Our cell-culture labs lose days to cleaning and sterilising glass vessels between runs. We need a benchtop bioreactor control station with a disposable stirred vessel.

1. Volume: 500 stations a year. Each then uses some tens of vessels a year.
2. Vessel: 9 L of culture plus headspace. It arrives irradiated and is discarded after one run. Nothing may enter the culture along the stirring drive.
3. Stirring: 30 to 450 rpm. The drive is reused. One person moves it to the next vessel without tools, lifting with at most 100 N.
4. Gas: air, oxygen, nitrogen and carbon dioxide from house lines at 0.69 bar in 8 mm tube, up to 4.5 L/min, sterile on entry. A blocked exhaust must not burst the vessel.
5. Dosing: three liquids, two at 4 mL/min or more and one at 35 mL/min or more. Lines are changed by hand. Moving parts are covered but visible in use.
6. Temperature: warm 9 L from 20 to 37 °C within an hour. The station must also temper our jacketed glass vessels, through hose of 6.4 mm bore.
7. Probes: our 12 mm pH electrodes (PG13.5, BNC), our 12 x 325 mm oxygen probes, which must stay out of the culture, and temperature.
8. Screen: our 15 inch touch computer, 354 x 282 x 52 mm, 6 kg, four M4 on a 75 mm square. It swivels 50 degrees and tilts 20 by hand, without tipping the station.
9. Space: cabinet at most 520 mm wide, without screen and side connections. Station and vessel stand on a 750 mm deep bench under a shelf at 950 mm.
10. Mass: at most 45 kg without the vessel.
11. Stability: stands on a 10 degree slope.
12. Power: 230 V through a C14 inlet. Leaking water must not reach mains parts. Surfaces are wiped with mild detergent.
13. Service: a technician reaches supply and heater parts from one side, leaving pumps and screen in place.

The designer's answer:

**What the culture and the bench demand**

I design the stirrer for 500 rpm with a 108 mm impeller. With a power number of 1.7, power is 1.7 x 1000 x 8.33³ x 0.108⁵ = 14.5 W, so torque is about 0.28 N m. Heating 9 L by 17 °C takes 9 x 4186 x 17 = 640 kJ, or 21 minutes at 500 W before losses. The other governing cases are house gas pressure behind a blocked filter, a 6 kg screen on an overhang, and water in a mains cabinet.

**Decisions**

1. **The vessel stands on the bench, in a recess.** A plain box 536 mm deep behind the 214 mm vessel would also fit the bench, but its front, with the pumps, would lie 214 mm behind the vessel's front. I cut a recess on the left and bring a tower forward on the right. The pump wall is then only 77 mm behind the vessel's front. The cabinet is 460 x 610 x 706 mm, and the station never carries the culture's weight.

2. **Magnets drive the stirrer through a closed lid.** A shaft through the lid needs a rotary seal, which is a path into the culture. Instead, four 15 x 8 mm magnets turn above a 2 mm dome and four follow below it. The 9 mm between them is 1.5 mm of hub lid, 1 mm of running gap, 2 mm of dome and 4.5 mm of air. I estimate slip at 0.54 N m, about twice the stirring torque and above the motor's 0.45 N m.

3. **The drive drops on at any angle.** Its socket fits the dome. Sixteen pointed keyways find four pointed keys, and weight and magnets hold it down. At 0.45 N m and 30 mm radius the keys carry 15 N. Their flanks, 30 degrees off vertical, turn that into 9 N of lift, against about 63 N holding down: 36 N of weight and 27 N of magnet pull, which falls as the magnets lag.

4. **The wetted vessel is mostly polystyrene.** One material lets the mouldings be welded together. The shaft hangs from a polymer ball bearing with glass balls, and a plain bush guides it lower down. It is 16 mm thick because it is plastic and long. I estimate that it whirls at 850 rpm, well above 500.

5. **Gas pressure is limited before the vessel.** Four valves, closed at rest, feed one gallery and one 5 L/min flow controller. Filters of 0.2 micron guard the inlet and the exhaust. The head plate is 3 mm thick. Without its ribs, 0.2 bar gives 0.75 x 0.02 x 95² / 3² = 15 MPa, while 0.69 bar would give 52 MPa and could break it. A relief valve behind the controller therefore opens at 0.2 bar and passes 20 L/min.

6. **Peristaltic pumps have a fixed gap.** Liquid touches only the tube. Sprung rollers would follow the tube's scatter but add moving parts to every rotor. I use four plain rollers and a track that rests on a stop. The gap is 16.56 - 14 = 2.56 mm, 0.8 of two 1.6 mm walls. The track spans 120 degrees and the rollers stand 90 degrees apart, so one always closes the tube. The track swings away for loading. A sprung latch holds it with an estimated 80 N, against 26 N from the tube.

7. **There are two heating routes, one in use at a time.** A jacket would complicate a throwaway vessel. A wrap-round blanket plugs into a switched outlet, wired for up to 500 W, instead. Glass vessels get a pumped water loop with a 500 W cartridge. Both heaters and the supply together would draw about 5.4 A through a 5 A fuse, so the controller's software must allow only one heater.

8. **Inside, water stays below and mains above.** A folded shelf lies 300 mm above the bench. Every joint in the water block is at 248 mm or lower. Only a dry horn of the block rises through the shelf, with the heater's leads and a 90 °C cut-out.

9. **The screen turns on friction.** Its weight acts about 103 mm from the swivel, roughly 6.3 N m with its bracket and yoke. A disc spring clamps the joint with 1010 N, so the resultant lies 6 mm off centre. A 44 mm washer with a 24.8 mm bore stays loaded all round up to 7.2 mm. Two more disc springs hold the tilt.

10. **Folded aluminium inside, cast covers outside.** Sheet of 2 mm 5052 keeps the mass down and carries the earth. The front cover and hood have shapes that sheet can't follow. At 500 a year they are cast in polyurethane with 5 mm walls. Castings scatter, so their M4 screws pass 7 mm holes and shims fill the left side.

**Making it**

- Chassis panels: laser and brake; inside bend radius equals the thickness.
- Door: laser-cut clear PET, bent hot.
- Pump plates, tracks, manifold and water block: milled 6061-T6, with round inside corners and stock drills.
- Rotors, rollers, latch posts, plungers, knobs and motor adapter: turned.
- Vessel parts: the annual number of vessels justifies injection moulds. They need draft and even walls. Dip tubes are cut from extrusion, soft caps pressed in silicone; the stirrer shaft and port plug are turned.
- Bought: motors, valves, flow controller, regulator, circulation pump, cartridge heater, supply, relays, switch, hinges, bearing, Pt100 and filters.

**Putting it together**

1. Press nuts and studs into the panels; fit feet and bulkhead to the base.
2. Slide in the shelf with supply, relays and board; add the rear panel.
3. Build the gas and water blocks on the service panel and fit it.
4. Build pumps and switch into the front cover and fit it.
5. Connect the wires and test for leaks. Fit roof, hood with screen post, then the right-hand lid with its earth wire, and test the earth.
6. Mount screen, door and regulator.
7. In a clean room, join stirrer, barbs and dip tubes to the head plate, then weld on collar and container. Add its lines and filters, then bag and irradiate it.
8. Build the drive, setting the magnet gap against the shaft's end. Seat it and connect gas and cables.

**Check against the brief**

1. Volume: processes chosen for it; not costed.
2. Vessel: met for volume, 11.6 L to the container's rim, with a scale to 10 L. No shaft passes the lid. Sterility after irradiation is to be tested.
3. Stirring: to be tested, above all steady running at 30 rpm. Lifting takes an estimated 36 N of weight plus 48 N of magnet pull, 84 N; to be tested. The other hand must hold the vessel down.
4. Gas: to be tested. The controller is rated for 5 L/min, but filter and sparger must pass 4.5 L/min below the relief valve's 0.2 bar. Relief and vessel strength are to be pressure tested. Only the air line has a regulator.
5. Dosing: flow to be tested, cover missed in part. A 3.2 mm bore gives about 8 mm² x 56 mm = 0.45 mL a turn, counting an 84 mm path less 7 mm at each roller, so 5.4 mL/min at 12 rpm and 45 at 100 rpm. Pump tubes are to be ordered. The door covers the rotors, but opening it doesn't stop them. It must get a switch that cuts the current to all three pump motors, whatever the software does; dosing then pauses while a line is changed. The hinges hold the door's free edge with only 0.3 N m / 0.103 m = 3 N, so the switch must push less or the door needs a catch. That, and how one switch breaks three separately fused circuits, has to be worked out.
6. Temperature: warming to be tested, tempering of glass vessels missed in part. The blanket is an accessory to be ordered, and the plastic vessel has no cooling. At 500 W the vessel's wall, 3 mm thick over about 0.19 m² at 0.14 W/m K, would drop 56 °C and soften at 93 °C outside. The hour takes 178 W plus losses; the blanket's power has to be set between the two. It also needs its own cut-out, because the station's guards only the cartridge. Cooling water stands open on the loop, so a glass jacket takes its full pressure. The inlet must get a pressure limiter, set to what the lab's jackets bear; that figure is still to be asked for.
7. Probes: fit met. The pH port has PG13.5 and a hole of at least 12.3 mm, with a BNC socket on the station; the oxygen probe sits behind a membrane; a Pt100 has its own well. The oxygen reading through the membrane is to be tested.
8. Screen: swivel 60 and tilt 25 degrees, met. Tipping is to be tested: I estimate 60 N at the top edge to tilt it back and 92 N to lift the feet. Forward it yields at about 12 N, because its weight helps.
9. Space: met. The cabinet is 460 mm wide; depth is about 650 mm with the vessel, before the mains plugs; height is at most 836 mm. The turned screen can overhang the right side by about 175 mm.
10. Mass: I set a ceiling of 40 kg; to be weighed.
11. Slope: to be tested, with the door open.
12. Power: C14 inlet met. Paint, door and plastics are to be wipe-tested with the lab's detergent. Leak protection is to be tested, because the shelf has openings for the horn and wires. On the left side, the water hoses outside could hang above the blanket's outlet. It is therefore on the rear panel, 120 mm above the shelf and 350 mm from that side, which costs the blanket a longer lead.
13. Service: missed in part. The right-hand lid comes off by itself and opens the way to supply, relays and cut-out. The 200 mm heater cartridge, though, has only about 120 mm to rise under the gas manifold, so changing it means taking off the left panel and unscrewing the water block from it. The gas manifold, and the motor socket below it, must move back until the cartridge can rise in front of them; how far, and whether the wires and hoses still reach, has to be worked out.

I haven't yet drawn the door switch, the cartridge's way out or the water's pressure limiter into the model below. All three hold up its release: the first and last because someone could be hurt, the second because the brief asks for it.

design.py (build123d, millimetres) builds the pieces and their assembly, and ends with product, the parts list, where each made piece names the folder of its shop programs. Its other words: bodies: what moves as one, the first standing still; joins: how the copies of a body hold; joints: a tree, each at 0 in the pose drawn; stops: copies that meet at the end of a range; couples: gears, screws, belts and cables; followers: pushed along until they touch; springs: their two ends; order: each copy with the way it comes from, and how far; show: about six seconds of the product at work; beside: lies by the product; yearly: how many are made in a year; spec: the ratings, loads, sizes and flows of such a product; harnesses: wires and cables with their ends, holds and runs, cut to length. Part 1 of 4:

FILE: design.py
"""Benchtop bioreactor: control station, magnetic drive and single-use vessel."""

from functools import cache
from math import atan2, cos, degrees, pi, radians, sin, tan

from build123d import *


LEFT, RIGHT, FRONT, BACK, DOWN, UP = (-1, 0, 0), (1, 0, 0), (0, -1, 0), (0, 1, 0), (0, 0, -1), (0, 0, 1)
CUT = Mode.SUBTRACT

# Threads: major diameter, pitch
M3, M4, M5, M8, M12_FINE = (3, 0.5), (4, 0.7), (5, 0.8), (8, 1.25), (12, 1)
G18, G14, PG135, BNC = (9.73, 0.907), (13.16, 1.337), (20.4, 1.41), (12.7, 0.907)

# Cabinet
WIDTH, HEIGHT, REAR, FLOOR = 460, 706, 305, 20
WALL, EDGE_R, TOWER_R = 5, 12, 6
SEAM_Z, DECK_Z, HOOD_KNEE, HOOD_LEAN, SHOULDER, ROOF_R = 498, 514, 635, 45, 12, 22
COVER_BACK, COVER_HOLE, SHIM_T = 80, 7, 1.5  # wide holes and a choice of shims take up the castings' scatter
RECESS_R, TOWER_X, TOWER_KNEE, PUMP_WALL, DECK_FRONT, BAY_FRONT = 152, 304, -200, -266, -238, -305
BROW_Z, BAY_TOP, BAY_X, RIB_END = 427, 400, 351, 438
PUMP_X, PUMP_PITCH, PUMP_DROP = 397, 120, 58
PUMP_Z = [349 - PUMP_PITCH * k for k in range(3)]
SILL_Z = PUMP_Z[-1] - PUMP_DROP
SWITCH_X, SWITCH_Z, SWITCH_CUT = 430, 463, (46, 22)
DOOR_T, DOOR_R, DOOR_HEEL, DOOR_SWING = 3, 12, PUMP_WALL - 7.5, 99
KNUCKLE, LEAF_T, LEAF_HOLE, LEAF_PITCH = 4, 1.6, 12, 14
DOOR_PIN = (WIDTH - DOOR_T - KNUCKLE / 2, PUMP_WALL - KNUCKLE / 2)
HINGE_Z = [SILL_Z + 14, BAY_TOP - 14]

# Mains switch: origin on the panel; z points out of it
ROCKER_Z, ROCKER_TILT, ROCKER_W, ROCKER_HEEL = 1, 8, 16, (13.5, -3)
POLE_PITCH, STEM_W, STEM_L = 11, 5, 14.5
CLICK_D, CLICK_REACH, CLICK_SPRING_L, CLICK_WIRE = 3, 16, 9, 0.35  # the reach is from the pivot to the centre of a plunger's nose
CONTACT, CONTACT_SLOPE, CROWN_R = (12, 4, 0.8), 20, 1.6

# Chassis and all that is in it
SHEET, LIP, BULKHEAD_LIP = 2, 26, 48
BULKHEAD_Y, SHELF_Z = 55, 300
X0, X1, Z0, Z1 = WALL, WIDTH - WALL, FLOOR + SHEET, 645
PANEL_X = X0 - SHEET
FEET = [(28, 26), (360, -230), (45, 268), (415, 268)]
BOARD, BOARD_AT, STANDOFF = (180, 110, 1.6), (70, 90), 10
BOARD_HOLES = [(x, y) for x in (5, BOARD[0] / 2, BOARD[0] - 5) for y in (5, BOARD[1] - 5)]
SUPPLY_AT, SUPPLY_HOLES = (378, 176), [(x, y) for x in (-75, 75) for y in (-25, 25)]
RELAYS_AT, RELAY_PITCH = [(170, 250), (100, 250)], 47.6  # water heater, heat blanket
EARTHS = [  # studs: piece, place, way, ring terminals. The first takes the mains earth alone; the second bonds the panels, the last the loads
    ("Shelf", (245, 250, SHELF_Z), UP, 1), ("Shelf", (270, 200, SHELF_Z - SHEET), DOWN, 4), ("Base", (300, 200, Z0), UP, 1),
    ("Rear panel", (320, REAR - SHEET, 200), FRONT, 1), ("Service panel", (X0, 240, 190), RIGHT, 1), ("Lid", (X1, 220, 210), LEFT, 1),
    ("Shelf", (275, 235, SHELF_Z), UP, 3)]
FAN_AT, FAN_PITCH, INLET_AT, GLAND_AT = (340, 575), 71.5, (300, 400), (330, 545)
SHELF_GROMMETS, BULKHEAD_GROMMETS = [(45, 215)], [(400, 440), (340, 420), GLAND_AT]
TIES = {  # bars for cable ties: piece, place, side that the wires lie on, their way
    **{name: ("Shelf", (x, y, SHELF_Z), UP, along) for name, x, y, along in (
        ("mains", 302, 175, BACK), ("switched", 302, 125, BACK), ("relays", 205, 286, RIGHT), ("heater", 140, 74, RIGHT))},
    **{name: ("Bulkhead", (x, BULKHEAD_Y + SHEET, z), BACK, UP) for name, x, z in (
        ("gas", 110, 490), ("stirrer", 160, 400), ("pumps", 215, 390), ("screen", 260, 460))},
    "tower": ("Bulkhead", (400, BULKHEAD_Y, 335), FRONT, UP), "fan": ("Rear panel", (250, REAR - SHEET, 460), FRONT, UP),
}

# Gas manifold and water block
BLOCK_T, BLOCK_Y, GAS_Z, WATER_Z, AIR_GAP = 35, (110, 190), (476, 634), (55, 248), 3
BLOCK_X = X0 + BLOCK_T
GAS_Y, GAS_INLETS = 132, [590 - 32 * k for k in range(4)]
FLOW_Y, FLOW_PORTS, FLOW_SCREWS, OUTLET_Z, RELIEF_Z = 168, 92, 21.74, 522, 558
FLOW_Z = [OUTLET_Z + FLOW_PORTS, OUTLET_Z]
JACKET_Y, MAINS_WATER_Y, FEED_Z, RETURN_Z, THERMISTOR_AT = 144, 174, 226, 78, (156, 190)
HORN_Y, HORN_Z = 134, 355  # the water block's dry horn rises through the shelf
CIRCULATOR_PORTS, CIRCULATOR_SCREWS, CUTOUT_Z, CUTOUT_PITCH = 40, 44, HORN_Z - 18, 24
HEATER_X, HEATER_Y, HEATER_D, HEATER_L, HEATER_GRUB_Z, BOND_AT = X0 + 14, 122, 16, 200, SHELF_Z + 14, (X0 + 29, 115)
VALVE_NOSE, GALLERY_X = 19, X0 + 21
BLOCK_SCREWS = {"gas": [(117, 510), (180, 585)], "water": [(122, 110), (178, 110), (162, 175), (178, 200)]}
MOTOR_SOCKET, PROBE_SOCKETS, PH_SOCKET = (135, 455), [(175 + 30 * k, 445) for k in range(3)], (265, 445)
BLANKET_AT, BLANKET_CUT = (350, 420), (32.5, 24.8)  # on the rear panel, away from the water hoses

# Screen and its mount
SCREEN, PICTURE, VESA = (354, 282, 52), (304, 228), 75
SWIVEL, TILT, SWIVEL_STOPS, TILT_STOPS = -25, 4, (-40, 20), (-15, 10)
POST_AT, POST_D, POST_H, POST_SCREWS = (416, -110), 44, 126, 15
PAD_T, BRACKET_T, FRICTION_T, SPRING_H, STOP_PIN_R = 10, 4, 1.5, 1, 17
YOKE_W, BRACKET_H, TILT_Y, TILT_Z, TILT_REACH, SCREEN_RISE = 98, 96, -45, 30, 24, 8
STOP_PIN, STOP_PIN_SEAT, SADDLE_L = (5, 18), (4.97, 13), 130
SWIVEL_D, SWIVEL_SPIGOT = 10, 24

# Dosing pump: origin on the rotor's axis, on the wall; z points out of the wall
PLATE, PLATE_SCREWS = (68, 70, 5), [(x, y) for x in (-28, 28) for y in (-29, 29)]
GEAR_SCREWS, GEAR_OFF = [(13.42, -0.75), (-13.42, 14.75)], 7
ROTOR_D, ROTOR_Z, GRUB_Z, DISC_T = 31, (7, 14, 28), 11, 3
ROLLERS, ROLLER_R, ROLLER_D, PIN_SEAT, TUBE_WALL = 4, 10, 8, 2.97, 1.6
TRACK_R, TRACK_ARC, TRACK_Z = ROLLER_R + ROLLER_D / 2 + 0.8 * 2 * TUBE_WALL, (-65, 55), (5.6, 30)
TRACK_PIVOT, TRACK_SWING, LATCH_PIVOT, LATCH_Z, LATCH_SWING = (5, 27), 36, (-9, -26), 13, 39
LATCH_POST_D, NOSE_D, FORK_W, TAIL_END, TAB_Z = 7, 6, 6.4, 16, 19
TAIL_Y, TAIL_TIP, TAIL_Z, TAIL_RAMP = -27.5, -32, 7.8, 35
COLLAR_L, SPRING_L, SPRING_D, SPRING_WIRE, KNOB_L, LATCH_PLAY = 4, 15, 7.5, 1.4, 12, 0.4
HOLDER, HOLDER_X, HOLDER_SCREWS = (12, 50, 21), -28, 12.5
NOTCH_Z, NOTCH_SEATS = 15.5, [(17.8, 4), (21.6, 5.6)]  # place and width for 4.8 and 6.4 mm tube

# Vessel: origin on its axis, on the bench
VESSEL_AT, VESSEL_R, VESSEL_H, HEEL_R, SKIN, SOLE = (135, -236), 104, 380, 10, 3, 4
DRAFT = tan(radians(0.55))
BAND_Z, HEAD_R, HEAD_Z, SPIGOT_H = 352, 99, 420, 17
UNDER_Z = HEAD_Z - SKIN
DOME_R, DOME_Z, KEY_R, KEY_D, KEY_ANGLE, KEYS, KEYWAYS = 29, 460, 28.5, 13.5, 60, 4, 16
BUSH_Z, BEARING_Z, HUB_Z, HUB_R, MAGNET, MAGNET_R, MAGNETS = 363, 434, 447.5, 24.5, (15, 8), 15, 4
IMPELLER_R, IMPELLER_Z, IMPELLER_H, BLADES, BLADE_Z, BLADE_PITCH, BLADE_ARC = 54, 79, 50, 3, 115, 45, 90
ROD_D, SHAFT_D, JOURNAL_D, FLAT, BUSH_PLAY = 16, 12, 10, 1, 0.1
SPIGOTS = {"harvest": (-8, -80), "thermowell": (63, -48), "optical well": (-69, -33), "sparge": (25, 68),
           "sample": (72, 34), "exhaust": (52, 4), "feed": (-45, -44), "acid": (-58, -6), "base": (-54, 24), "inoculum": (-78, -8)}
WELLS = ("thermowell", "optical well")
BARBED = [name for name in SPIGOTS if name not in WELLS]
HOSE_BORE, BARB_R, CREST_R = 6.4, 3.5, 3.85
PROBE_PORTS, PORT_FLOOR, PORT_TOP = [(38, -67), (-28, 66)], 432, 444
DIP_D, SLEEVE_D, DIP_WALL, LONG_DIP, SHORT_DIP, SLEEVE_L, PICKUP_L, SPARGER_STEM = 10, 20, 1.5, 350, 315, 318, 70, 16  # a 12 x 325 probe stretches the membrane by 2
BEAKER_AT, BEAKER_R, BEAKER_H, BEAKER_WALL = (-284, 62), 66, 192, 2.5

# Drive
MOTOR_D, ADAPTER_D, MOTOR_Z, BELL_Z, CAP_Z, CAP_H, CAP_SCREWS = 80, 75, 524, 668, 716, 54, 30
WEB_T, MOTOR_SCREWS, MOTOR_SHAFT_L, CARRIER_H, CARRIER_GRUB, MAGNET_SEAT, MAGNET_GAP = 8, 21, 35, 38, 31, 2, 9
CARRIER_Z = HUB_Z + 2 * MAGNET[1] + MAGNET_GAP - MAGNET_SEAT
CARRIER_FLOOR = MOTOR_Z - MOTOR_SHAFT_L - CARRIER_Z

# Each chassis screw: outer piece, piece with the nut, way out, place between the two
PANEL_FIXINGS = [
    *[("Base", inner, DOWN, (x, y, Z0)) for inner, y in (("Bulkhead", 80), ("Rear panel", 288)) for x in (90, 370)],
    *[("Bulkhead", "Shelf", FRONT, (x, BULKHEAD_Y + SHEET, SHELF_Z - 17)) for x in (60, 400)],
    *[("Rear panel", "Shelf", BACK, (x, REAR - SHEET, SHELF_Z - 17)) for x in (60, 400)],
    *[(outer, inner, way, (x, y, z)) for outer, way, x in (("Service panel", LEFT, X0), ("Lid", RIGHT, X1))
      for inner, y, heights in (("Bulkhead", 93, (60, 365, 615)), ("Rear panel", 288, (60, 365, 615)), ("Base", 190, (37,)))
      for z in heights],
    *[("Roof", inner, UP, (x, y, Z1)) for inner, y in (("Bulkhead", 93), ("Rear panel", 288)) for x in (40, WIDTH - 40)],
]
COVER_FIXINGS = [
    *[(outer, "Bulkhead", way, (x, 70, z)) for outer, heights in (("Front cover", (60, 470)), ("Hood", (530, 615)))
      for way, x in ((LEFT, X0), (RIGHT, X1)) for z in heights],
    ("Front cover", "Base", RIGHT, (X1, -200, 37)),
    *[("Front cover", "Saddle", RIGHT, (X1, POST_AT[1] + s * (SADDLE_L / 2 - 15), 470)) for s in (-1, 1)],
]
FIXINGS = PANEL_FIXINGS + COVER_FIXINGS

PORT, CAVITY, SEAL_SEAT, TAPPED = (8.8, 9.5, G18, 7.5), (11, VALVE_NOSE, M12_FINE, 8), (12, 1.6, None, 0), (3.3, 12, M4, 9.5)
TAPPED_M3, FLAT_FLOORED = (2.5, 10, M3, 8), (CAVITY[0], SEAL_SEAT[0])
GAS_DRILLINGS = [
    *[(UP, (GALLERY_X, y, GAS_Z[1]), 8.8, GAS_Z[1] - z, G18, 7.5) for y, z in ((GAS_Y, RELIEF_Z - 10), (FLOW_Y, FLOW_Z[0] - 16))],
    *[(DOWN, (GALLERY_X, y, GAS_Z[0]), 8.8, RELIEF_Z + 4 - GAS_Z[0], G18, 7.5) for y in (GAS_Y, FLOW_Y)],
    *[(BACK, (GALLERY_X, BLOCK_Y[1], FLOW_Z[0] - 12), *hole) for hole in (PORT, (7, BLOCK_Y[1] - GAS_Y, None, 0))],
    *[(LEFT, (X0, GAS_Y, z), *hole) for z in GAS_INLETS for hole in (PORT, (4, 17, None, 0))],
    *[(RIGHT, (BLOCK_X, GAS_Y, z), *CAVITY) for z in GAS_INLETS],
    *[(RIGHT, (BLOCK_X, FLOW_Y, z), *hole) for z, deep in zip(FLOW_Z, (14, 26)) for hole in (SEAL_SEAT, (4, deep, None, 0))],
    *[(RIGHT, (BLOCK_X, FLOW_Y + s * FLOW_SCREWS / 2, z), *TAPPED) for z in FLOW_Z for s in (-1, 1)],
    (LEFT, (X0, FLOW_Y, OUTLET_Z), *PORT),
    *[(LEFT, (X0, FLOW_Y, RELIEF_Z), *hole) for hole in (PORT, (4, 20, None, 0))],
    *[(LEFT, (X0, y, z), *TAPPED) for y, z in BLOCK_SCREWS["gas"]],
]
WATER_DRILLINGS = [  # the supply stands open on the circulator's suction and keeps the loop full; the valve at the top lets water and air out
    (UP, (GALLERY_X, JACKET_Y, WATER_Z[1]), 11.8, WATER_Z[1] - RETURN_Z - CIRCULATOR_PORTS + 4, G14, 10),
    (UP, (HEATER_X, HEATER_Y, HORN_Z), HEATER_D, HEATER_L + 1, None, 0),
    (UP, (*BOND_AT, HORN_Z), *TAPPED_M3),
    (RIGHT, (BLOCK_X, HEATER_Y, HEATER_GRUB_Z), 3.3, 18, M4, 15),
    (RIGHT, (BLOCK_X, *THERMISTOR_AT), *TAPPED),
    *[(BACK, (GALLERY_X, BLOCK_Y[1], z), 8.8, BLOCK_Y[1] - JACKET_Y, G18, 7.5) for z in (FEED_Z, RETURN_Z)],
    *[(LEFT, (X0, JACKET_Y, z), *hole) for z in (FEED_Z, RETURN_Z) for hole in ((11.8, 12.5, G14, 10), (7, 22, None, 0))],
    *[(LEFT, (X0, MAINS_WATER_Y, z), *hole) for z in (FEED_Z, RETURN_Z) for hole in (PORT, (4, 20, None, 0))],
    (RIGHT, (BLOCK_X, MAINS_WATER_Y, FEED_Z), *CAVITY),
    *[(RIGHT, (BLOCK_X, JACKET_Y, RETURN_Z + k * CIRCULATOR_PORTS), *hole) for k in (0, 1) for hole in (SEAL_SEAT, (7, 14, None, 0))],
    *[(RIGHT, (BLOCK_X, JACKET_Y + s * CIRCULATOR_SCREWS / 2, RETURN_Z + CIRCULATOR_PORTS / 2), *TAPPED) for s in (-1, 1)],
    *[(RIGHT, (BLOCK_X, HEATER_Y, CUTOUT_Z + s * CUTOUT_PITCH / 2), *TAPPED_M3) for s in (-1, 1)],
    *[(LEFT, (X0, y, z), *TAPPED) for y, z in BLOCK_SCREWS["water"]],
]


# ---------------------------------------------------------------- features

def seat(point, way=UP, x=None):
    """A place whose z axis points the given way."""
    return Plane(point, x or (BACK if way[0] else RIGHT), way).location


def ring(radius, count, z=0, start=0):
    return [Rot(0, 0, start + 360 / count * k) * Pos(radius, 0, z) for k in range(count)]


def outline(corners, plane=Plane.XY):
    """A face through corners (u, v) or (u, v, radius)."""
    with BuildSketch(plane) as sketch:
        with BuildLine():
            FilletPolyline(*[c[:2] for c in corners], radius=[c[2] if c[2:] else 0 for c in corners], close=True)
        make_face()
    return sketch.sketch


def prism(corners, low, high, plane=Plane.XY, mode=Mode.ADD):
    extrude(outline(corners, plane.offset(low)), high - low, dir=plane.z_dir, mode=mode)


def block(x0, x1, y0, y1, z0, z1, mode=Mode.ADD):
    with Locations((x0, y0, z0)):
        Box(x1 - x0, y1 - y0, z1 - z0, align=Align.MIN, mode=mode)


def barrel(d, low, high, at=((0, 0),), mode=Mode.ADD):
    with Locations(*at), Locations((0, 0, (low + high) / 2)):
        Cylinder(d / 2, high - low, mode=mode)


def bore(d, low, high, at=((0, 0),)):
    barrel(d, low, high, at, CUT)


def hexagon(flats, low, high, mode=Mode.ADD):
    prism([tuple(p.position)[:2] for p in ring(flats / 2 / cos(pi / 6), 6)], low, high, mode=mode)


def spun(profile):
    """The solid that corners (r, z) sweep about z."""
    with BuildPart() as solid:
        revolve(outline(profile, Plane.XZ), Axis.Z)
    return solid.part


def filled(side):
    """The solid within a turned profile."""
    return spun([(0, side[0][1]), *side, (0, side[-1][1])])


def groove(d, low, high):
    bore(2 * d, low, high)
    barrel(d, low, high)


def make_tube(outside, inside, length):
    with BuildPart() as tube:
        barrel(outside, 0, length)
        if inside:
            bore(inside, 0, length)
    return tube.part


def flange(start, end, out, up, height, t=SHEET):
    """A right-angled bend, one thickness in radius, on the edge start-end of a sheet's outer face."""
    with BuildSketch(Plane(start, out, Vector(out).cross(Vector(up)))) as section:
        with Locations((0, 2 * t)):
            Circle(2 * t)
            Circle(t, mode=CUT)
        Rectangle(2 * t, 2 * t, align=Align.MIN, mode=Mode.INTERSECT)
        with Locations((t, 2 * t)):
            Rectangle(t, height - 2 * t, align=Align.MIN)
    run = Vector(end) - Vector(start)
    extrude(section.sketch, run.length, dir=run.normalized())


def fixing_holes(name, clearance=5):
    for column, d in ((0, clearance), (1, 5.4)):  # M4 screw; shank of an M4 clinch nut
        if places := [seat(f[3], f[2]) for f in FIXINGS if f[column] == name]:
            bore(d, -WALL - 1, WALL + 1, places)
    if studs := [seat(at, way) for piece, at, way, _ in EARTHS if piece == name]:
        bore(4, -SHEET, 0, studs)


def slots(places, length, width):
    """Slots with round ends through a sheet."""
    with BuildSketch(*places) as sketch:
        SlotOverall(length, width)
    extrude(sketch.sketch, SHEET + 1, both=True, mode=CUT)


# ---------------------------------------------------------------- places

SLOPE = degrees(atan2(DECK_FRONT - PUMP_WALL, DECK_Z - BROW_Z))
SWITCH = Pos(SWITCH_X, PUMP_WALL + (SWITCH_Z - BROW_Z) * tan(radians(SLOPE)), SWITCH_Z) * Rot(90 - SLOPE, 0, 0) * Rot(0, 0, 90)
ROCKER = Pos(0, 0, ROCKER_Z) * Rot(0, ROCKER_TILT, 0)
POLES = [Pos(0, s * POLE_PITCH / 2) for s in (-1, 1)]
CLICKS = [SWITCH * ROCKER * p * Pos(0, 0, -CLICK_SPRING_L) for p in POLES]
CROWN_Z = ROCKER_Z - (CLICK_REACH * cos(radians(ROCKER_TILT + CONTACT_SLOPE)) + CLICK_D / 2) / cos(radians(CONTACT_SLOPE))
CROWN_H = CONTACT[2] + CONTACT[0] / 2 * tan(radians(CONTACT_SLOPE))
PUMPS = [seat((PUMP_X, PUMP_WALL, z), FRONT) for z in PUMP_Z]
LATCHED = [False, True, True]
LATCHES = [p * Pos(*LATCH_PIVOT) * Rot(0, 0, 0 if shut else -LATCH_SWING) for p, shut in zip(PUMPS, LATCHED)]
RODS = [latch * seat((0, 0, LATCH_Z), RIGHT) for latch in LATCHES]
PLUNGERS = [rod * Pos(0, 0, TAIL_END - (0 if shut else LATCH_PLAY)) for rod, shut in zip(RODS, LATCHED)]
HINGES = [Pos(*DOOR_PIN, z) for z in HINGE_Z]
WALL_LEAF = [seat((-LEAF_HOLE, KNUCKLE / 2, s * LEAF_PITCH / 2), FRONT) for s in (-1, 1)]
DOOR_LEAF = [seat((KNUCKLE / 2, -LEAF_HOLE, s * LEAF_PITCH / 2), LEFT) for s in (-1, 1)]
DOOR_SCREWS = [h * p for h in HINGES for p in DOOR_LEAF]
INSERTS = [p * Pos(x, y) for p in PUMPS for x, y in PLATE_SCREWS] + [h * p for h in HINGES for p in WALL_LEAF]

POST = Pos(*POST_AT, DECK_Z)
YOKE = POST * Pos(0, 0, POST_H + FRICTION_T) * Rot(0, 0, SWIVEL)
BRACKET = YOKE * Pos(0, TILT_Y, TILT_Z) * Rot(TILT, 0, 0)
TRUNNIONS = [YOKE * seat((way[0] * YOKE_W / 2, TILT_Y, TILT_Z), way) for way in (LEFT, RIGHT)]
WEB = seat((0, -TILT_REACH - BRACKET_T, SCREEN_RISE), FRONT)
MONITOR = BRACKET * WEB
VESA_HOLES = GridLocations(VESA, VESA, 2, 2).locations
FLIP = Rot(180, 0, 0)

SUPPLY = Pos(*SUPPLY_AT, SHELF_Z) * Rot(0, 0, -90)
RELAYS = [Pos(x, y, SHELF_Z) for x, y in RELAYS_AT]
RELAY_HOLES = [relay * p for relay in RELAYS for p in ring(RELAY_PITCH / 2, 2)]
CONTROL = Pos(*BOARD_AT, SHELF_Z - SHEET + STANDOFF)
STANDOFFS = [Pos(*BOARD_AT, SHELF_Z - SHEET) * Pos(x, y) for x, y in BOARD_HOLES]
FAN = seat((FAN_AT[0], REAR - SHEET, FAN_AT[1]), FRONT)
FAN_HOLES = GridLocations(FAN_PITCH, FAN_PITCH, 2, 2).locations
INLET, BLANKET = (seat((x, REAR, z), BACK, LEFT) for x, z in (INLET_AT, BLANKET_AT))
GROMMETS = [Pos(x, y, SHELF_Z) for x, y in SHELF_GROMMETS] + [seat((x, BULKHEAD_Y, z), FRONT) for x, z in BULKHEAD_GROMMETS]
GLAND = seat((GLAND_AT[0], 0, GLAND_AT[1]), FRONT)
SOCKETS = [seat((PANEL_X, y, z), LEFT) for y, z in (MOTOR_SOCKET, *PROBE_SOCKETS)]
PH_INPUT = seat((PANEL_X, *PH_SOCKET), LEFT)
WATER = Pos(AIR_GAP, 0, 0)
MOUTHS = [(place * seat(at, way), way, d, cut) for place, drillings in ((Pos(), GAS_DRILLINGS), (WATER, WATER_DRILLINGS))
          for way, at, d, _, cut, _ in drillings]


def mouths(thread, *ways):
    return [place for side in ways for place, way, _, cut in MOUTHS if cut == thread and way == side]


FITTINGS, COUPLINGS, VALVES = mouths(G18, LEFT), mouths(G14, LEFT), mouths(M12_FINE, RIGHT)
NIPPLE, OUTLET, RELIEF = FITTINGS.pop(0), FITTINGS.pop(3), FITTINGS.pop(3)
REGULATOR = Pos(-58, GAS_Y, GAS_INLETS[0]) * Rot(45, 0, 0)
FITTINGS.append(REGULATOR * seat((-27, 0, 0), LEFT))
GAUGE = REGULATOR * Pos(0, 78, 0)
SEALS = [place * Pos(0, 0, -SEAL_SEAT[1] / 2) for place, _, d, _ in MOUTHS if d == SEAL_SEAT[0]]
FLOW = seat((BLOCK_X, FLOW_Y, sum(FLOW_Z) / 2), RIGHT, DOWN)
FLOW_HOLES = GridLocations(FLOW_PORTS, FLOW_SCREWS, 2, 2).locations
CIRCULATOR = WATER * seat((BLOCK_X, JACKET_Y, RETURN_Z + CIRCULATOR_PORTS / 2), RIGHT)
CUTOUT = WATER * seat((BLOCK_X, HEATER_Y, CUTOUT_Z), RIGHT, UP)
HEATER = WATER * Pos(HEATER_X, HEATER_Y, HORN_Z - HEATER_L)
BOND = WATER * Pos(*BOND_AT, HORN_Z)
THERMISTOR = WATER * seat((BLOCK_X, *THERMISTOR_AT), RIGHT)

VESSEL = Pos(*VESSEL_AT)


def port(name, z):
    return VESSEL * Pos(*SPIGOTS[name], z)


def aim(point, way):
    return Plane(point, z_dir=way).location


SPIGOT_TOP = HEAD_Z + SPIGOT_H
PORT_PLUG = VESSEL * Pos(*PROBE_PORTS[1], PORT_FLOOR + 2)
FILTERS = [aim((118, -311, 494), (0.72, 0.5, 0.48)), port("sparge", 500)]
LUERS = [aim((53, -256, 479), (-0.2, -0.5, 0.85)), aim((78, -254, 480), (0.05, -0.4, 0.9)), aim((68, -222, 479), (-0.5, -0.35, 0.8)),
         aim((-258, 32, 10.5), (-0.8, -0.6, 0))]
PINCH_CLAMP = port("feed", 484) * aim((0, 0, 0), (-1, -0.1, 0)) * Pos(0, 0, 46)
JOINERS = [aim((75, -240, 685), (0.2, 0, 1)), aim((-173, 110, 440), (0.33, 0, 1)), aim((-18, -35, 172), (0.6, -0.15, 0.8))]
BARBS = {name: f"Hose barb-{k + 1}" for k, name in enumerate(BARBED)}
HOSES = {  # outside diameter; each end as copy, place, height of the hose's end and its way along z; points between
    "Gas hose": (9.6, ("Hose tail-1", OUTLET, 8, 1), ("Hose joiner-1", JOINERS[0], -21, -1), [
        (-82, 170, 480), (-140, 168, 355), (-190, 150, 130), (-150, 60, 30), (-118, -40, 55), (-72, -85, 125), (-9, -145, 298), (41, -205, 516)]),
    "Inlet hose": (9.6, ("Hose joiner-1", JOINERS[0], 21, 1), ("Gas filter-2", FILTERS[1], 26, 1), [(120, -172, 765), (178, -180, 735), (197, -195, 620)]),
    "Sparge hose": (9.6, (BARBS["sparge"], port("sparge", HEAD_Z), 6, 1), ("Gas filter-2", FILTERS[1], -26, -1), []),
    "Exhaust hose": (9.6, (BARBS["exhaust"], port("exhaust", HEAD_Z), 6, 1), ("Gas filter-1", FILTERS[0], 26, 1), [(187, -232, 528)]),
    **{f"{name.title()} hose": (9.6, (BARBS[name], port(name, HEAD_Z), 6, 1), (f"Luer-{k + 1}", LUERS[k], 5, -1), [])
       for k, name in enumerate(("inoculum", "acid", "base"))},
    "Feed hose": (9.6, (BARBS["feed"], port("feed", HEAD_Z), 6, 1), ("Luer-4", LUERS[3], 5, -1), [
        *[(PINCH_CLAMP * Pos(0, 0, z)).position for z in (-46, 42)], (-30, -240, 462), (-52, -185, 398), (-90, -125, 259), (-152, -75, 123),
        (-232, -45, 72), (-306, -35, 110), (-326, -15, 208), (-326, 80, 212), (-322, 95, 14), (-265, 120, 11)]),
    "Return hose": (16, ("Water coupling-2", COUPLINGS[1], 47, 1), ("Hose joiner-2", JOINERS[1], -21, -1), [(-115, 128, 112), (-168, 112, 197), (-198, 110, 320)]),
    "Link hose": (9.6, ("Hose joiner-2", JOINERS[1], 21, 1), ("Hose joiner-3", JOINERS[2], 21, 1), [
        (-118, 135, 600), (-62, 140, 675), (-24, 100, 590), (-14, 40, 500), (-10, -25, 420), (32, -40, 290)]),
    "Flow hose": (16, ("Water coupling-1", COUPLINGS[0], 47, 1), ("Hose joiner-3", JOINERS[2], -21, -1), [(-115, 120, 212), (-150, 70, 170), (-145, 25, 118), (-97, -8, 104)]),
}
HOSE_TIES = [  # tie, what it binds, place
    *[(("Hose" if d < 10 else "Water hose") + (" clamp" if "joiner" in on or d > 10 else " tie"), name + "-1", place * Pos(0, 0, z + 4 * sign))
      for name, (d, *ends, _) in HOSES.items() for on, place, z, sign in ends],
    *[("Tip tie", copy, port(name, UNDER_Z - deep) * Rot(0, 0, 90 + degrees(atan2(*SPIGOTS[name][::-1])))) for copy, name, deep in (
        ("Pickup tip-1", "harvest", LONG_DIP - 8), ("Sparger sleeve-1", "sparge", LONG_DIP - 9), ("Sparger sleeve-1", "sparge", LONG_DIP + 9),
        ("Well tip-1", "thermowell", SHORT_DIP - 9), ("Well tip-2", "optical well", SHORT_DIP - 9))],
    ("Membrane tie", "Membrane cap-1", VESSEL * Pos(*PROBE_PORTS[0], PORT_FLOOR - SKIN - SLEEVE_L + 14) * Rot(0, 0, 210)),
]
TIE_LOOPS, CLAMP_LOOPS = {"Hose tie": 9.2, "Tip tie": 13.6, "Membrane tie": 25.2}, {"Hose clamp": 9.2, "Water hose clamp": 15.2}
FERRITE = aim((-122, 112, 410), (0, 0.4, 1))


# ---------------------------------------------------------------- covers

def slant(y):
    """x of the tower's slanted left face."""
    return TOWER_X + (TOWER_KNEE - y) / 3


def recess(inset, front):
    """The plan's corners from the recess to the tower's front."""
    return [(TOWER_X + inset, inset, RECESS_R + inset), (TOWER_X + inset, TOWER_KNEE, 60), (slant(front) + inset, front)]


def cabinet(inset):
    """The covers' outside, or with an inset the room in them."""
    low, knee, front = FLOOR - inset, HOOD_KNEE - inset / 4, PUMP_WALL + inset
    with BuildPart() as tower:
        prism([(100, 30), (100, inset), *recess(inset, BAY_FRONT), (WIDTH - inset, BAY_FRONT), (WIDTH - inset, 30)], low, HEIGHT)
        prism([(front, low), (front, BROW_Z, 20), (DECK_FRONT + 0.75 * inset, DECK_Z - inset, 8), (30, DECK_Z - inset), (30, low)],
              0, WIDTH, Plane.YZ, Mode.INTERSECT)
        if not inset:
            crown = [f for f in tower.faces() if f.normal_at().Z > 0.05 or abs(f.center().Y - front) < 0.01]
            rim = [e for f in crown for e in f.edges() if e.bounding_box().size.Y + e.bounding_box().size.Z > 0.1 and e.center().X > 101]
            fillet(rim, TOWER_R)
    with BuildPart() as body:
        with BuildSketch(Pos(WIDTH / 2, REAR / 2, knee)) as plan:
            RectangleRounded(WIDTH - 2 * inset, REAR - 2 * inset, EDGE_R - inset)
        with BuildSketch(Pos(WIDTH / 2, (REAR + HOOD_LEAN - SHOULDER) / 2, HEIGHT - inset)):
            RectangleRounded(WIDTH - 2 * SHOULDER - 1.5 * inset, REAR - HOOD_LEAN - SHOULDER - 1.5 * inset, 30 - inset)
        loft(ruled=True)
        fillet(body.edges().group_by(Axis.Z)[-1], ROOF_R - inset)
        extrude(plan.sketch, low - knee)
        add(tower.part)
    return body.part


@cache
def covers():
    with BuildPart() as shell:
        add(cabinet(0))
        add(cabinet(WALL), mode=CUT)
        block(-1, WIDTH + 1, COVER_BACK, REAR + 1, 0, Z1 + SHEET, CUT)
        block(X0 - SHIM_T, X0 + 2, BULKHEAD_Y - 3, COVER_BACK, 0, Z1 - 7, CUT)  # room for the shims
    return shell.part


def pump_bay():
    """Brow, sill, tube guides and ribs round the pumps."""
    root, nose = PUMP_WALL + WALL - 1, BAY_FRONT
    floors = [z - PUMP_DROP for z in PUMP_Z]
    with BuildPart() as bay:
        prism([(root, BROW_Z + 1), (nose, BAY_TOP + 13, 6), (nose, BAY_TOP, 5), (root, BAY_TOP)], 0, WIDTH, Plane.YZ)
        prism([(root, SILL_Z), (nose, SILL_Z, 5), (nose, SILL_Z - 14, 6), (root, SILL_Z - 20)], 0, WIDTH, Plane.YZ)
        prism([(root, BAY_TOP + 6), (nose, BAY_TOP + 6), (nose, BAY_TOP - 21, 6), (root, BAY_TOP - 24)], 0, BAY_X, Plane.YZ)
        for z in floors:
            foot = (z - 31, 6) if z > SILL_Z else (z - 6,)
            prism([(root, z + 29), (root - 16, z + 29, 10), (nose, z + 21, 8), (nose, *foot), (root, foot[0] - 1)], 0, BAY_X, Plane.YZ)
        prism([(slant(root) + 0.5, root), (slant(nose - 3) + 0.5, nose - 3), (WIDTH - 0.5, nose - 3), (WIDTH - 0.5, root)], 0, HEIGHT, mode=Mode.INTERSECT)
        ends = [f for f in bay.faces().filter_by(GeomType.PLANE) if f.normal_at().X < -0.9 or f.center().X > WIDTH - 1]
        fillet([e for f in ends for e in f.edges() if e.center().Y < root - 1], 4)
        for z in floors[:-1]:
            with BuildPart() as rib:
                block(BAY_X - 2, RIB_END, BAY_FRONT + DOOR_T, root, z - 18, z)
                fillet([e for e in rib.edges() if e.center().X > BAY_X and e.center().Y < root - 1], 7)
    return bay.part


def make_front_cover():
    with BuildPart() as cover:
        add(covers())
        split(bisect_by=Plane.XY.offset(SEAM_Z), keep=Keep.BOTTOM)
        add(pump_bay())
        block(slant(PUMP_WALL), X1 + 1, PUMP_WALL + 2, PUMP_WALL + 24, Z0, Z0 + WALL)  # rests on the base
        barrel(10, -8, -2, INSERTS)
        bore(4, -6, 0, INSERTS)
        with BuildSketch(*[p * Pos(0, -2) for p in PUMPS]):
            RectangleRounded(42, 60, 8)
        with BuildSketch(SWITCH):
            Rectangle(*SWITCH_CUT)
        extrude(amount=-WALL - 2, mode=CUT)
        fixing_holes("Front cover", COVER_HOLE)
    return cover.part


def make_hood():
    with BuildPart() as hood:
        add(covers())
        split(bisect_by=Plane.XY.offset(SEAM_Z), keep=Keep.TOP)
        block(POST_AT[0] - 45, X1 + 1, DECK_FRONT + 3, 2, DECK_Z - PAD_T, DECK_Z - 3)  # pad under the screen
        bore(5.5, -PAD_T, 0, [POST * p for p in ring(POST_SCREWS, 4, start=45)])
        bore(12.2, -WALL, 0, [GLAND])
        fixing_holes("Hood", COVER_HOLE)
    return hood.part


def make_door():
    with BuildPart() as door:
        prism([(BAY_X + 1, BAY_FRONT), (WIDTH, BAY_FRONT, DOOR_R + DOOR_T), (WIDTH, DOOR_HEEL), (WIDTH - DOOR_T, DOOR_HEEL),
               (WIDTH - DOOR_T, BAY_FRONT + DOOR_T, DOOR_R), (BAY_X + 1, BAY_FRONT + DOOR_T)], SILL_Z + 1, BAY_TOP - 1)
        fillet(door.edges().filter_by(Axis.Y).group_by(Axis.X)[0], 6)
        slots([p * Rot(0, 0, 90) for p in DOOR_SCREWS[:2]], 5.4, 3.4)  # the hinges' distance varies with the casting
        bore(3.4, -DOOR_T, 0, DOOR_SCREWS[2:])
    return door.part


# ---------------------------------------------------------------- chassis

def make_base():
    left, right, front = X0 + 2 * SHEET, X1 - 2 * SHEET, PUMP_WALL + WALL + 1
    with BuildPart() as base:
        prism([(left, REAR, 2), (left, WALL + 1, 5), *recess(WALL + 1, front), (right, front, 2), (right, REAR, 2)], FLOOR, Z0)
        for x, out, y0, y1 in ((left, LEFT, 108, 274), (right, RIGHT, 108, 274), (right, RIGHT, -235, 50)):
            flange((x, y0, FLOOR), (x, y1, FLOOR), out, UP, LIP)
        bore(8.7, FLOOR, Z0, FEET)
        fixing_holes("Base")
    return base.part


def upright(y, way, lip):
    """A wall across the cabinet with four flanges that point the given way."""
    x0, x1, z0, z1 = X0 + 2 * SHEET, X1 - 2 * SHEET, Z0 + 2 * SHEET, Z1 - 2 * SHEET
    block(x0, x1, *sorted((y, y + way[1] * SHEET)), z0, z1)
    for x, out in ((x0, LEFT), (x1, RIGHT)):
        flange((x, y, z0 + 5), (x, y, z1 - 5), out, way, lip)
    for z, out in ((z0, DOWN), (z1, UP)):
        flange((x0 + 5, y, z), (x1 - 5, y, z), out, way, lip)


def tie_bars(name):
    slots([seat(*place) * Pos(0, y) for piece, *place in TIES.values() if piece == name for y in (-4, 4)], 8, 3)


def make_bulkhead():
    with BuildPart() as bulkhead:
        upright(BULKHEAD_Y, BACK, BULKHEAD_LIP)
        bore(20, -SHEET, 0, GROMMETS[len(SHELF_GROMMETS):])
        tie_bars("Bulkhead")
        fixing_holes("Bulkhead")
    return bulkhead.part


def make_rear_panel():
    with BuildPart() as panel:
        upright(REAR, FRONT, LIP)
        for y in range(-32, 33, 8):  # fan guard
            slots([FAN * Pos(0, y)], 2 * round((38 ** 2 - y ** 2) ** 0.5), 4)
        slots([seat((x, REAR, z + 8 * k), BACK) for x, z in ((200, 330), (400, 340), (230, 200)) for k in range(6)], 70, 4)
        bore(5.2, -SHEET, 0, [FAN * p for p in FAN_HOLES])
        tie_bars("Rear panel")
        with BuildSketch(INLET):
            RectangleRounded(27.5, 32, 2)  # IEC 60320 C14 inlet with fuse
        extrude(amount=-SHEET, mode=CUT)
        with BuildSketch(BLANKET):
            RectangleRounded(*BLANKET_CUT, 1)  # IEC 60320 sheet F outlet
        extrude(amount=-SHEET, mode=CUT)
        fixing_holes("Rear panel")
    return panel.part


def make_shelf():
    """Carries the electrics above the water circuit."""
    x0, x1, y0, y1 = X0 + 5, X1 - 5, BULKHEAD_Y + 3 * SHEET, REAR - 3 * SHEET
    with BuildPart() as shelf:
        block(x0, x1, y0, y1, SHELF_Z - SHEET, SHELF_Z)
        for y, out in ((y0, FRONT), (y1, BACK)):
            flange((x0, y, SHELF_Z), (x1, y, SHELF_Z), out, DOWN, LIP)
        bore(4.2, 0, SHEET, STANDOFFS)
        bore(4.5, -SHEET, 0, [SUPPLY * Pos(x, y) for x, y in SUPPLY_HOLES])
        bore(5.4, -SHEET, 0, RELAY_HOLES)
        x, near, far = BLOCK_X + 2 * AIR_GAP, BLOCK_Y[0] - AIR_GAP, HORN_Y + AIR_GAP
        prism([(0, near), (x, near, 3), (x, far, 3), (0, far)], SHELF_Z - SHEET, SHELF_Z, mode=CUT)
        bore(20, -SHEET, 0, GROMMETS[:len(SHELF_GROMMETS)])
        tie_bars("Shelf")
        fixing_holes("Shelf")
    return shelf.part


SIDE = [(COVER_BACK + 1, FLOOR, 2), (REAR, FLOOR, 2), (REAR, Z1 - 0.5, 2), (COVER_BACK + 1, Z1 - 0.5, 2)]


def make_service_panel():
    with BuildPart() as panel:
        prism(SIDE, PANEL_X, X0, Plane.YZ)
        for thread, d in ((G18, 19), (G14, 25), (M4, 4.5)):
            bore(d, 0, SHEET + AIR_GAP, mouths(thread, LEFT))
        bore(20.2, -SHEET, 0, SOCKETS[:1])
        bore(16.2, -SHEET, 0, SOCKETS[1:])
        bore(BNC[0] + 0.2, -SHEET, 0, [PH_INPUT])
        fixing_holes("Service panel")
    return panel.part


def make_lid():
    with BuildPart() as lid:
        prism(SIDE, X1, X1 + SHEET, Plane.YZ)
        fixing_holes("Lid")
    return lid.part


def make_roof():
    with BuildPart() as roof:
        block(PANEL_X, X1 + SHEET, COVER_BACK + 1, REAR, Z1, Z1 + SHEET)
        fixing_holes("Roof")
    return roof.part


def make_control_board():
    with BuildPart() as board:
        Box(*BOARD, align=Align.MIN)
        bore(3.2, 0, BOARD[2], BOARD_HOLES)
    return board.part


def ported_block(drillings, corners):
    with BuildPart() as body:
        prism(corners, X0, BLOCK_X, Plane.YZ)
        for way, at, d, deep, thread, threaded in drillings:
            point = 0 if d in FLAT_FLOORED else d / 2 * tan(radians(31 if d == HEATER_D else 20))
            add(seat(at, way) * spun([(0, 0), (d / 2, 0), (d / 2, -deep), (0, -deep - point)]), mode=CUT)
            if thread:
                bore(thread[0], -threaded, 0, [seat(at, way)])
    return body.part


def make_gas_manifold():
    (near, far), (low, high) = BLOCK_Y, GAS_Z
    return ported_block(GAS_DRILLINGS, [(near, low), (far, low), (far, high), (near, high)])


def make_water_block():
    """Every water joint lies under the shelf; the heater's leads and the cut-out are on the horn above it."""
    (near, far), (low, high) = BLOCK_Y, WATER_Z
    return ported_block(WATER_DRILLINGS, [(near, low), (far, low), (far, high), (HORN_Y, high), (HORN_Y, HORN_Z), (near, HORN_Z)])


# ---------------------------------------------------------------- screen mount

POST_SIDE = [(28, 0), (28, 5), (POST_D / 2, 11), (POST_D / 2, POST_H - 0.5), (POST_D / 2 - 0.5, POST_H),
             (SWIVEL_SPIGOT / 2, POST_H), (SWIVEL_SPIGOT / 2, POST_H + 1), (SWIVEL_D / 2, POST_H + 1), (SWIVEL_D / 2, POST_H + 5),
             (4, POST_H + 5), (4, POST_H + 19), (3, POST_H + 20)]
POST_THREAD = (POST_H + 20, POST_H + 7)


def make_screen_post():
    with BuildPart() as post:
        add(filled(POST_SIDE))
        bore(5, 0, 12, ring(POST_SCREWS, 4, start=45))
        bore(STOP_PIN_SEAT[0], POST_H - STOP_PIN_SEAT[1], POST_H, [(0, STOP_PIN_R)])
    return post.part


def make_saddle():
    """Backs the post's screws, and ties the deck down to the tower's wall"""
    top, bend, (y0, y1) = DECK_Z - PAD_T, X1 - 2 * SHEET, (POST_AT[1] + s * SADDLE_L / 2 for s in (-1, 1))
    with BuildPart() as saddle:
        prism([(POST_AT[0] - 35, y0, 8), (bend, y0), (bend, y1), (POST_AT[0] - 35, y1, 8)], top - SHEET, top)
        flange((bend, y0, top), (bend, y1, top), RIGHT, DOWN, 46)
        bore(5.5, -PAD_T - SHEET, 0, [POST * p for p in ring(POST_SCREWS, 4, start=45)])
        fixing_holes("Saddle")
    return saddle.part


def make_friction_washer():
    return make_tube(28, 8.4, FRICTION_T)


def make_swivel_washer():
    """Wide enough to stay loaded all round under the screen's overhang; the stop pin keeps it from turning"""
    with BuildPart() as washer:
        add(make_tube(POST_D, SWIVEL_SPIGOT + 0.8, FRICTION_T))
        bore(STOP_PIN[0] + 0.3, 0, FRICTION_T, [(0, STOP_PIN_R)])
    return washer.part


def make_screen_yoke():
    """Swivels on the post; the corners of its ears stop the tilt in the bracket's bends"""
    t, half = BRACKET_T, YOKE_W / 2
    stops = [(Rot(angle, 0, 0) * Pos(0, 0.9 - TILT_REACH, z)).position for angle, z in zip(TILT_STOPS, (16, -16))]
    ear = [(-62, 2 * t), (-62, 2 * t + 1), (TILT_Y + stops[1].Y, TILT_Z + stops[1].Z), (TILT_Y - TILT_REACH + 2, TILT_Z, 20),
           (TILT_Y + stops[0].Y, TILT_Z + stops[0].Z), (-25, TILT_Z + stops[0].Z, 10), (28, 22, 5), (28, 2 * t)]
    with BuildPart() as yoke:
        block(0, half - 2 * t, ear[0][0], ear[-1][0], 0, t)
        flange((half - 2 * t, ear[0][0], 0), (half - 2 * t, ear[-1][0], 0), RIGHT, UP, 2 * t + 1, t)
        prism(ear, half - t, half, Plane.YZ)
        mirror(about=Plane.YZ)
        bore(SWIVEL_D + 0.2, 0, t)
        bore(8.3, -half, half, [seat((0, TILT_Y, TILT_Z), RIGHT)])
        with BuildSketch():
            SlotArc(Edge.make_circle(STOP_PIN_R, Plane.XY, 90.8 - SWIVEL_STOPS[1], 89.2 - SWIVEL_STOPS[0]), STOP_PIN[0] + 0.5)
        extrude(amount=t, mode=CUT)
    return yoke.part


def make_screen_bracket():
    """VESA 75 plate with two ears"""
    t, half, face = BRACKET_T, YOKE_W / 2 + FRICTION_T + BRACKET_T, -TILT_REACH - BRACKET_T
    low, high = SCREEN_RISE - BRACKET_H / 2, SCREEN_RISE + BRACKET_H / 2
    with BuildPart() as bracket:
        prism([(0, low), (half - 2 * t, low, 4), (half - 2 * t, high, 4), (0, high)], TILT_REACH, -face, Plane.XZ)
        flange((half - 2 * t, face, -18), (half - 2 * t, face, 18), RIGHT, BACK, 16 - face, t)
        fillet(bracket.edges().filter_by(Axis.X).group_by(Axis.Y)[-1], 12)
        mirror(about=Plane.YZ)
        bore(8.3, -half, half, [seat((0, 0, 0), RIGHT)])
        bore(4.5, -t, 0, [WEB * p for p in VESA_HOLES])
    return bracket.part


# ---------------------------------------------------------------- dosing pump

HOLDER_HOLES = [(HOLDER_X, s * HOLDER_SCREWS) for s in (-1, 1)]
ROTOR_SIDE = [(ROTOR_D / 2, ROTOR_Z[0]), (ROTOR_D / 2, ROTOR_Z[1] - 0.5), (ROTOR_D / 2 - 0.5, ROTOR_Z[1]), (5.5, ROTOR_Z[1]), (5.5, ROTOR_Z[2])]
ROTOR_BORE = (6.02, 14.5)
TRACK_POST_SIDE = [(1.5, 0), (2, 0.5), (2, PLATE[2]), (2.98, PLATE[2]), (2.98, 30), (4, 30), (4, 32.5), (3.5, 33)]
LATCH_POST_SIDE = [(2.1, -2.4), (2.48, -2), (2.48, PLATE[2]), (LATCH_POST_D / 2, PLATE[2]), (LATCH_POST_D / 2, 25.5), (3, 26)]
CLIP_GROOVE, THREAD_RELIEF, NOSE_RELIEF, DRIVER_SLOT = (4, -0.9, -0.1), (3, PLATE[2] - 1, PLATE[2]), (NOSE_D - 0.3, -1, 0), 1.5
PLUNGER_SIDE = [(NOSE_D / 2, LATCH_POST_D / 2 + LATCH_PLAY - TAIL_END), (NOSE_D / 2, 0), (4.2, 0), (5, 1), (5, COLLAR_L)]
RAMP = Pos(LATCH_PIVOT[0] + TAIL_END, TAIL_Y) * Rot(0, 0, TAIL_RAMP)
ROD_THREADS = [(-LATCH_POST_D / 2, 5), (44.5, 31)]  # tip and end of each
KNOB_SIDE = [(3.5, 0), (3.5, KNOB_L - 0.5), (3, KNOB_L)]


def make_pump_plate():
    with BuildPart() as plate:
        with BuildSketch():
            RectangleRounded(*PLATE[:2], 1.5)
        extrude(amount=PLATE[2])
        for d, at in ((12.3, [(0, 0)]), (3.4, PLATE_SCREWS), (3, HOLDER_HOLES), (4, [TRACK_PIVOT]), (5, [LATCH_PIVOT])):
            bore(d, 0, PLATE[2], at)
        with Locations(*[(x, y, PLATE[2]) for x, y in GEAR_SCREWS]):
            CounterSinkHole(1.7, 3.36, counter_sink_angle=90)
    return plate.part


def make_pump_rotor():
    with BuildPart() as rotor:
        add(spun([(1.5, ROTOR_Z[0]), *ROTOR_SIDE, (1.5, ROTOR_Z[2])]))
        bore(ROTOR_BORE[0], ROTOR_Z[0], ROTOR_Z[0] + ROTOR_BORE[1])  # 6 mm D shaft
        bore(PIN_SEAT, *ROTOR_Z[:2], ring(ROLLER_R, ROLLERS, start=45))
        bore(3, 0, ROTOR_D, [seat((0, 0, GRUB_Z), BACK)])
    return rotor.part


def make_rotor_disc():
    with BuildPart() as disc:
        barrel(ROTOR_D, 0, DISC_T)
        bore(3.2, 0, DISC_T, [Pos(), *ring(ROLLER_R, ROLLERS, start=45)])
    return disc.part


def make_roller():
    return make_tube(ROLLER_D, 3.1, ROTOR_Z[2] - ROTOR_Z[1] - 0.3)


def make_track():
    """Swung open, it stands 7 clear of the rotor. The tail rests on the latch post, which sets the rollers' gap."""
    (low, high), throat, heel, toe = map(radians, TRACK_ARC), 7.5, LATCH_PIVOT[0] + LATCH_POST_D / 2, LATCH_PIVOT[0] + TAIL_END
    apex = [TRACK_R / cos((high - low) / 2) * f((high + low) / 2) for f in (cos, sin)]
    run_out = lambda x, angle: (x, (TRACK_R - x * cos(angle)) / sin(angle))
    with BuildPart() as track:
        prism([(*run_out(throat, high), 3), (throat, 21.2, 3.2), (0, 23, 5), (0, 32.5, 5), (11, 32.5, 5), (24, 11, 20), (24, -9, 16), (17, -18.8, 4),
               (toe, -18.8, 3.2), (toe, -37, 3), (-1, -37, 3), (heel, -30, 2), (*run_out(heel, low), 1), (*apex, TRACK_R)], *TRACK_Z)
        bore(6, *TRACK_Z, [TRACK_PIVOT])
        with Locations(RAMP):  # the latch draws the track in along it
            block(-20, 5, -12, 0, 0, TAB_Z, CUT)
        for y, z in ((TAIL_Y, TAIL_Z), (TAIL_TIP, TAB_Z)):  # it passes the plate's screw and the open latch
            block(heel - 1, toe + 1, -40, y, 0, z, CUT)
        block(heel - 1, toe + 1, -40, LATCH_PIVOT[1] + NOSE_D / 2, LATCH_Z - FORK_W / 2, LATCH_Z + FORK_W / 2, CUT)
    return track.part


def make_track_post():
    top = TRACK_POST_SIDE[-1][1]
    with BuildPart() as post:
        add(filled(TRACK_POST_SIDE))
        groove(*THREAD_RELIEF)
        block(-5, 5, -DRIVER_SLOT / 2, DRIVER_SLOT / 2, top - DRIVER_SLOT, top, CUT)
    return post.part


def make_latch_post():
    with BuildPart() as post:
        add(filled(LATCH_POST_SIDE))
        groove(*CLIP_GROOVE)  # DIN 6799 4
        bore(4, -5, 5, [seat((0, 0, LATCH_Z), RIGHT)])
    return post.part


def make_latch_rod():
    (low, _), (high, _) = ROD_THREADS
    return filled([(1.6, low), (2, low + 0.4), (2, high - 0.4), (1.6, high)])

def make_plunger():
    """Its coned collar rides up the tail's ramp and drops onto the flat behind it."""
    with BuildPart() as plunger:
        add(filled(PLUNGER_SIDE))
        groove(*NOSE_RELIEF)
        bore(4.1, -TAIL_END, COLLAR_L)
    return plunger.part


def make_latch_spring():
    """Holds the track on its stop with 80 N; two rollers on the tube push it off with 26 N."""
    return make_tube(SPRING_D, SPRING_D - 2 * SPRING_WIRE, SPRING_L)


def make_latch_knob():
    return spun([(2, 0), *KNOB_SIDE, (2, KNOB_L)])


def make_tube_holder():
    """Each notch grips a leg of the pump tube: 6.4 mm in the seat behind its lips, 4.8 mm at its root."""
    (root, width), (middle, d) = NOTCH_SEATS
    with BuildPart() as holder:
        Box(*HOLDER, align=(Align.CENTER, Align.CENTER, Align.MIN))
        with BuildSketch(Plane.YZ):
            with Locations((root + 5, NOTCH_Z)):
                SlotCenterToCenter(10, width)
            with Locations((middle, NOTCH_Z)):
                Circle(d / 2)
            mirror(about=Plane.YZ)
        extrude(amount=HOLDER[0], both=True, mode=CUT)
        fillet([e for e in holder.edges().filter_by(Axis.X) if abs(e.center().Y) > HOLDER[1] / 2 - 0.1 and e.center().Z > 1], 1)
        bore(3.4, 0, HOLDER[2], [(0, y) for _, y in HOLDER_HOLES])
    return holder.part


# ---------------------------------------------------------------- vessel

FOOT_R = VESSEL_R - VESSEL_H * DRAFT
CONTAINER_OUT = [(0, 0), (FOOT_R, 0, HEEL_R), (VESSEL_R, VESSEL_H)]
CONTAINER_IN = [(VESSEL_R - SKIN, VESSEL_H), (FOOT_R - SKIN, SOLE, HEEL_R - SKIN), (0, SOLE)]


def make_container():
    with BuildPart() as container:
        add(spun(CONTAINER_OUT + CONTAINER_IN))
        for halves in range(2, 21):  # a tick for each half litre
            depth = halves * 500e3 / (pi * (FOOT_R - SKIN) ** 2)
            z = SOLE + 1 + depth * (1 - depth * DRAFT / FOOT_R)
            r, arc = FOOT_R + z * DRAFT, 4 if halves % 2 else 8
            tick = outline([(r - 0.2, z), (r + 0.2, z - 1), (r + 0.2, z + 1)], Plane.XZ.rotated((0, 0, -112 - arc / 2)))
            revolve(tick, Axis.Z, arc, mode=CUT)
    return container.part


RIM_Z, NECK_R = VESSEL_H + SKIN, HEAD_R - SKIN - 0.25
COLLAR_IN = [(NECK_R - SKIN, RIM_Z + 8), (NECK_R - SKIN + 0.2, VESSEL_H), (VESSEL_R + 0.25, VESSEL_H), (VESSEL_R + 0.55, BAND_Z)]


def make_collar():
    return spun([(VESSEL_R + SKIN, BAND_Z), (VESSEL_R + SKIN - 0.3, RIM_Z, 3), (NECK_R, RIM_Z), (NECK_R - 0.2, RIM_Z + 8), *COLLAR_IN])


BARB_IN = [(2.25, -SKIN), (2.05, SPIGOT_H)]
BARB_OUT = [(3, SPIGOT_H), (CREST_R, SPIGOT_H - 4), (CREST_R, SPIGOT_H - 4.5), (BARB_R, SPIGOT_H - 4.5), (BARB_R, 6), (4, 2, 0.5),
            (5, 2), (5, 0), (BARB_R, 0), (BARB_R, -SKIN)]


def make_hose_barb():
    """For hose of 6.4 mm bore. Its crest needs a split mould, so it is welded into the head plate"""
    return spun(BARB_IN + BARB_OUT)


def key_cone(d):
    return spun([(0, 0), (d / 2, 0), (0, d / 2 / tan(radians(KEY_ANGLE / 2)))])
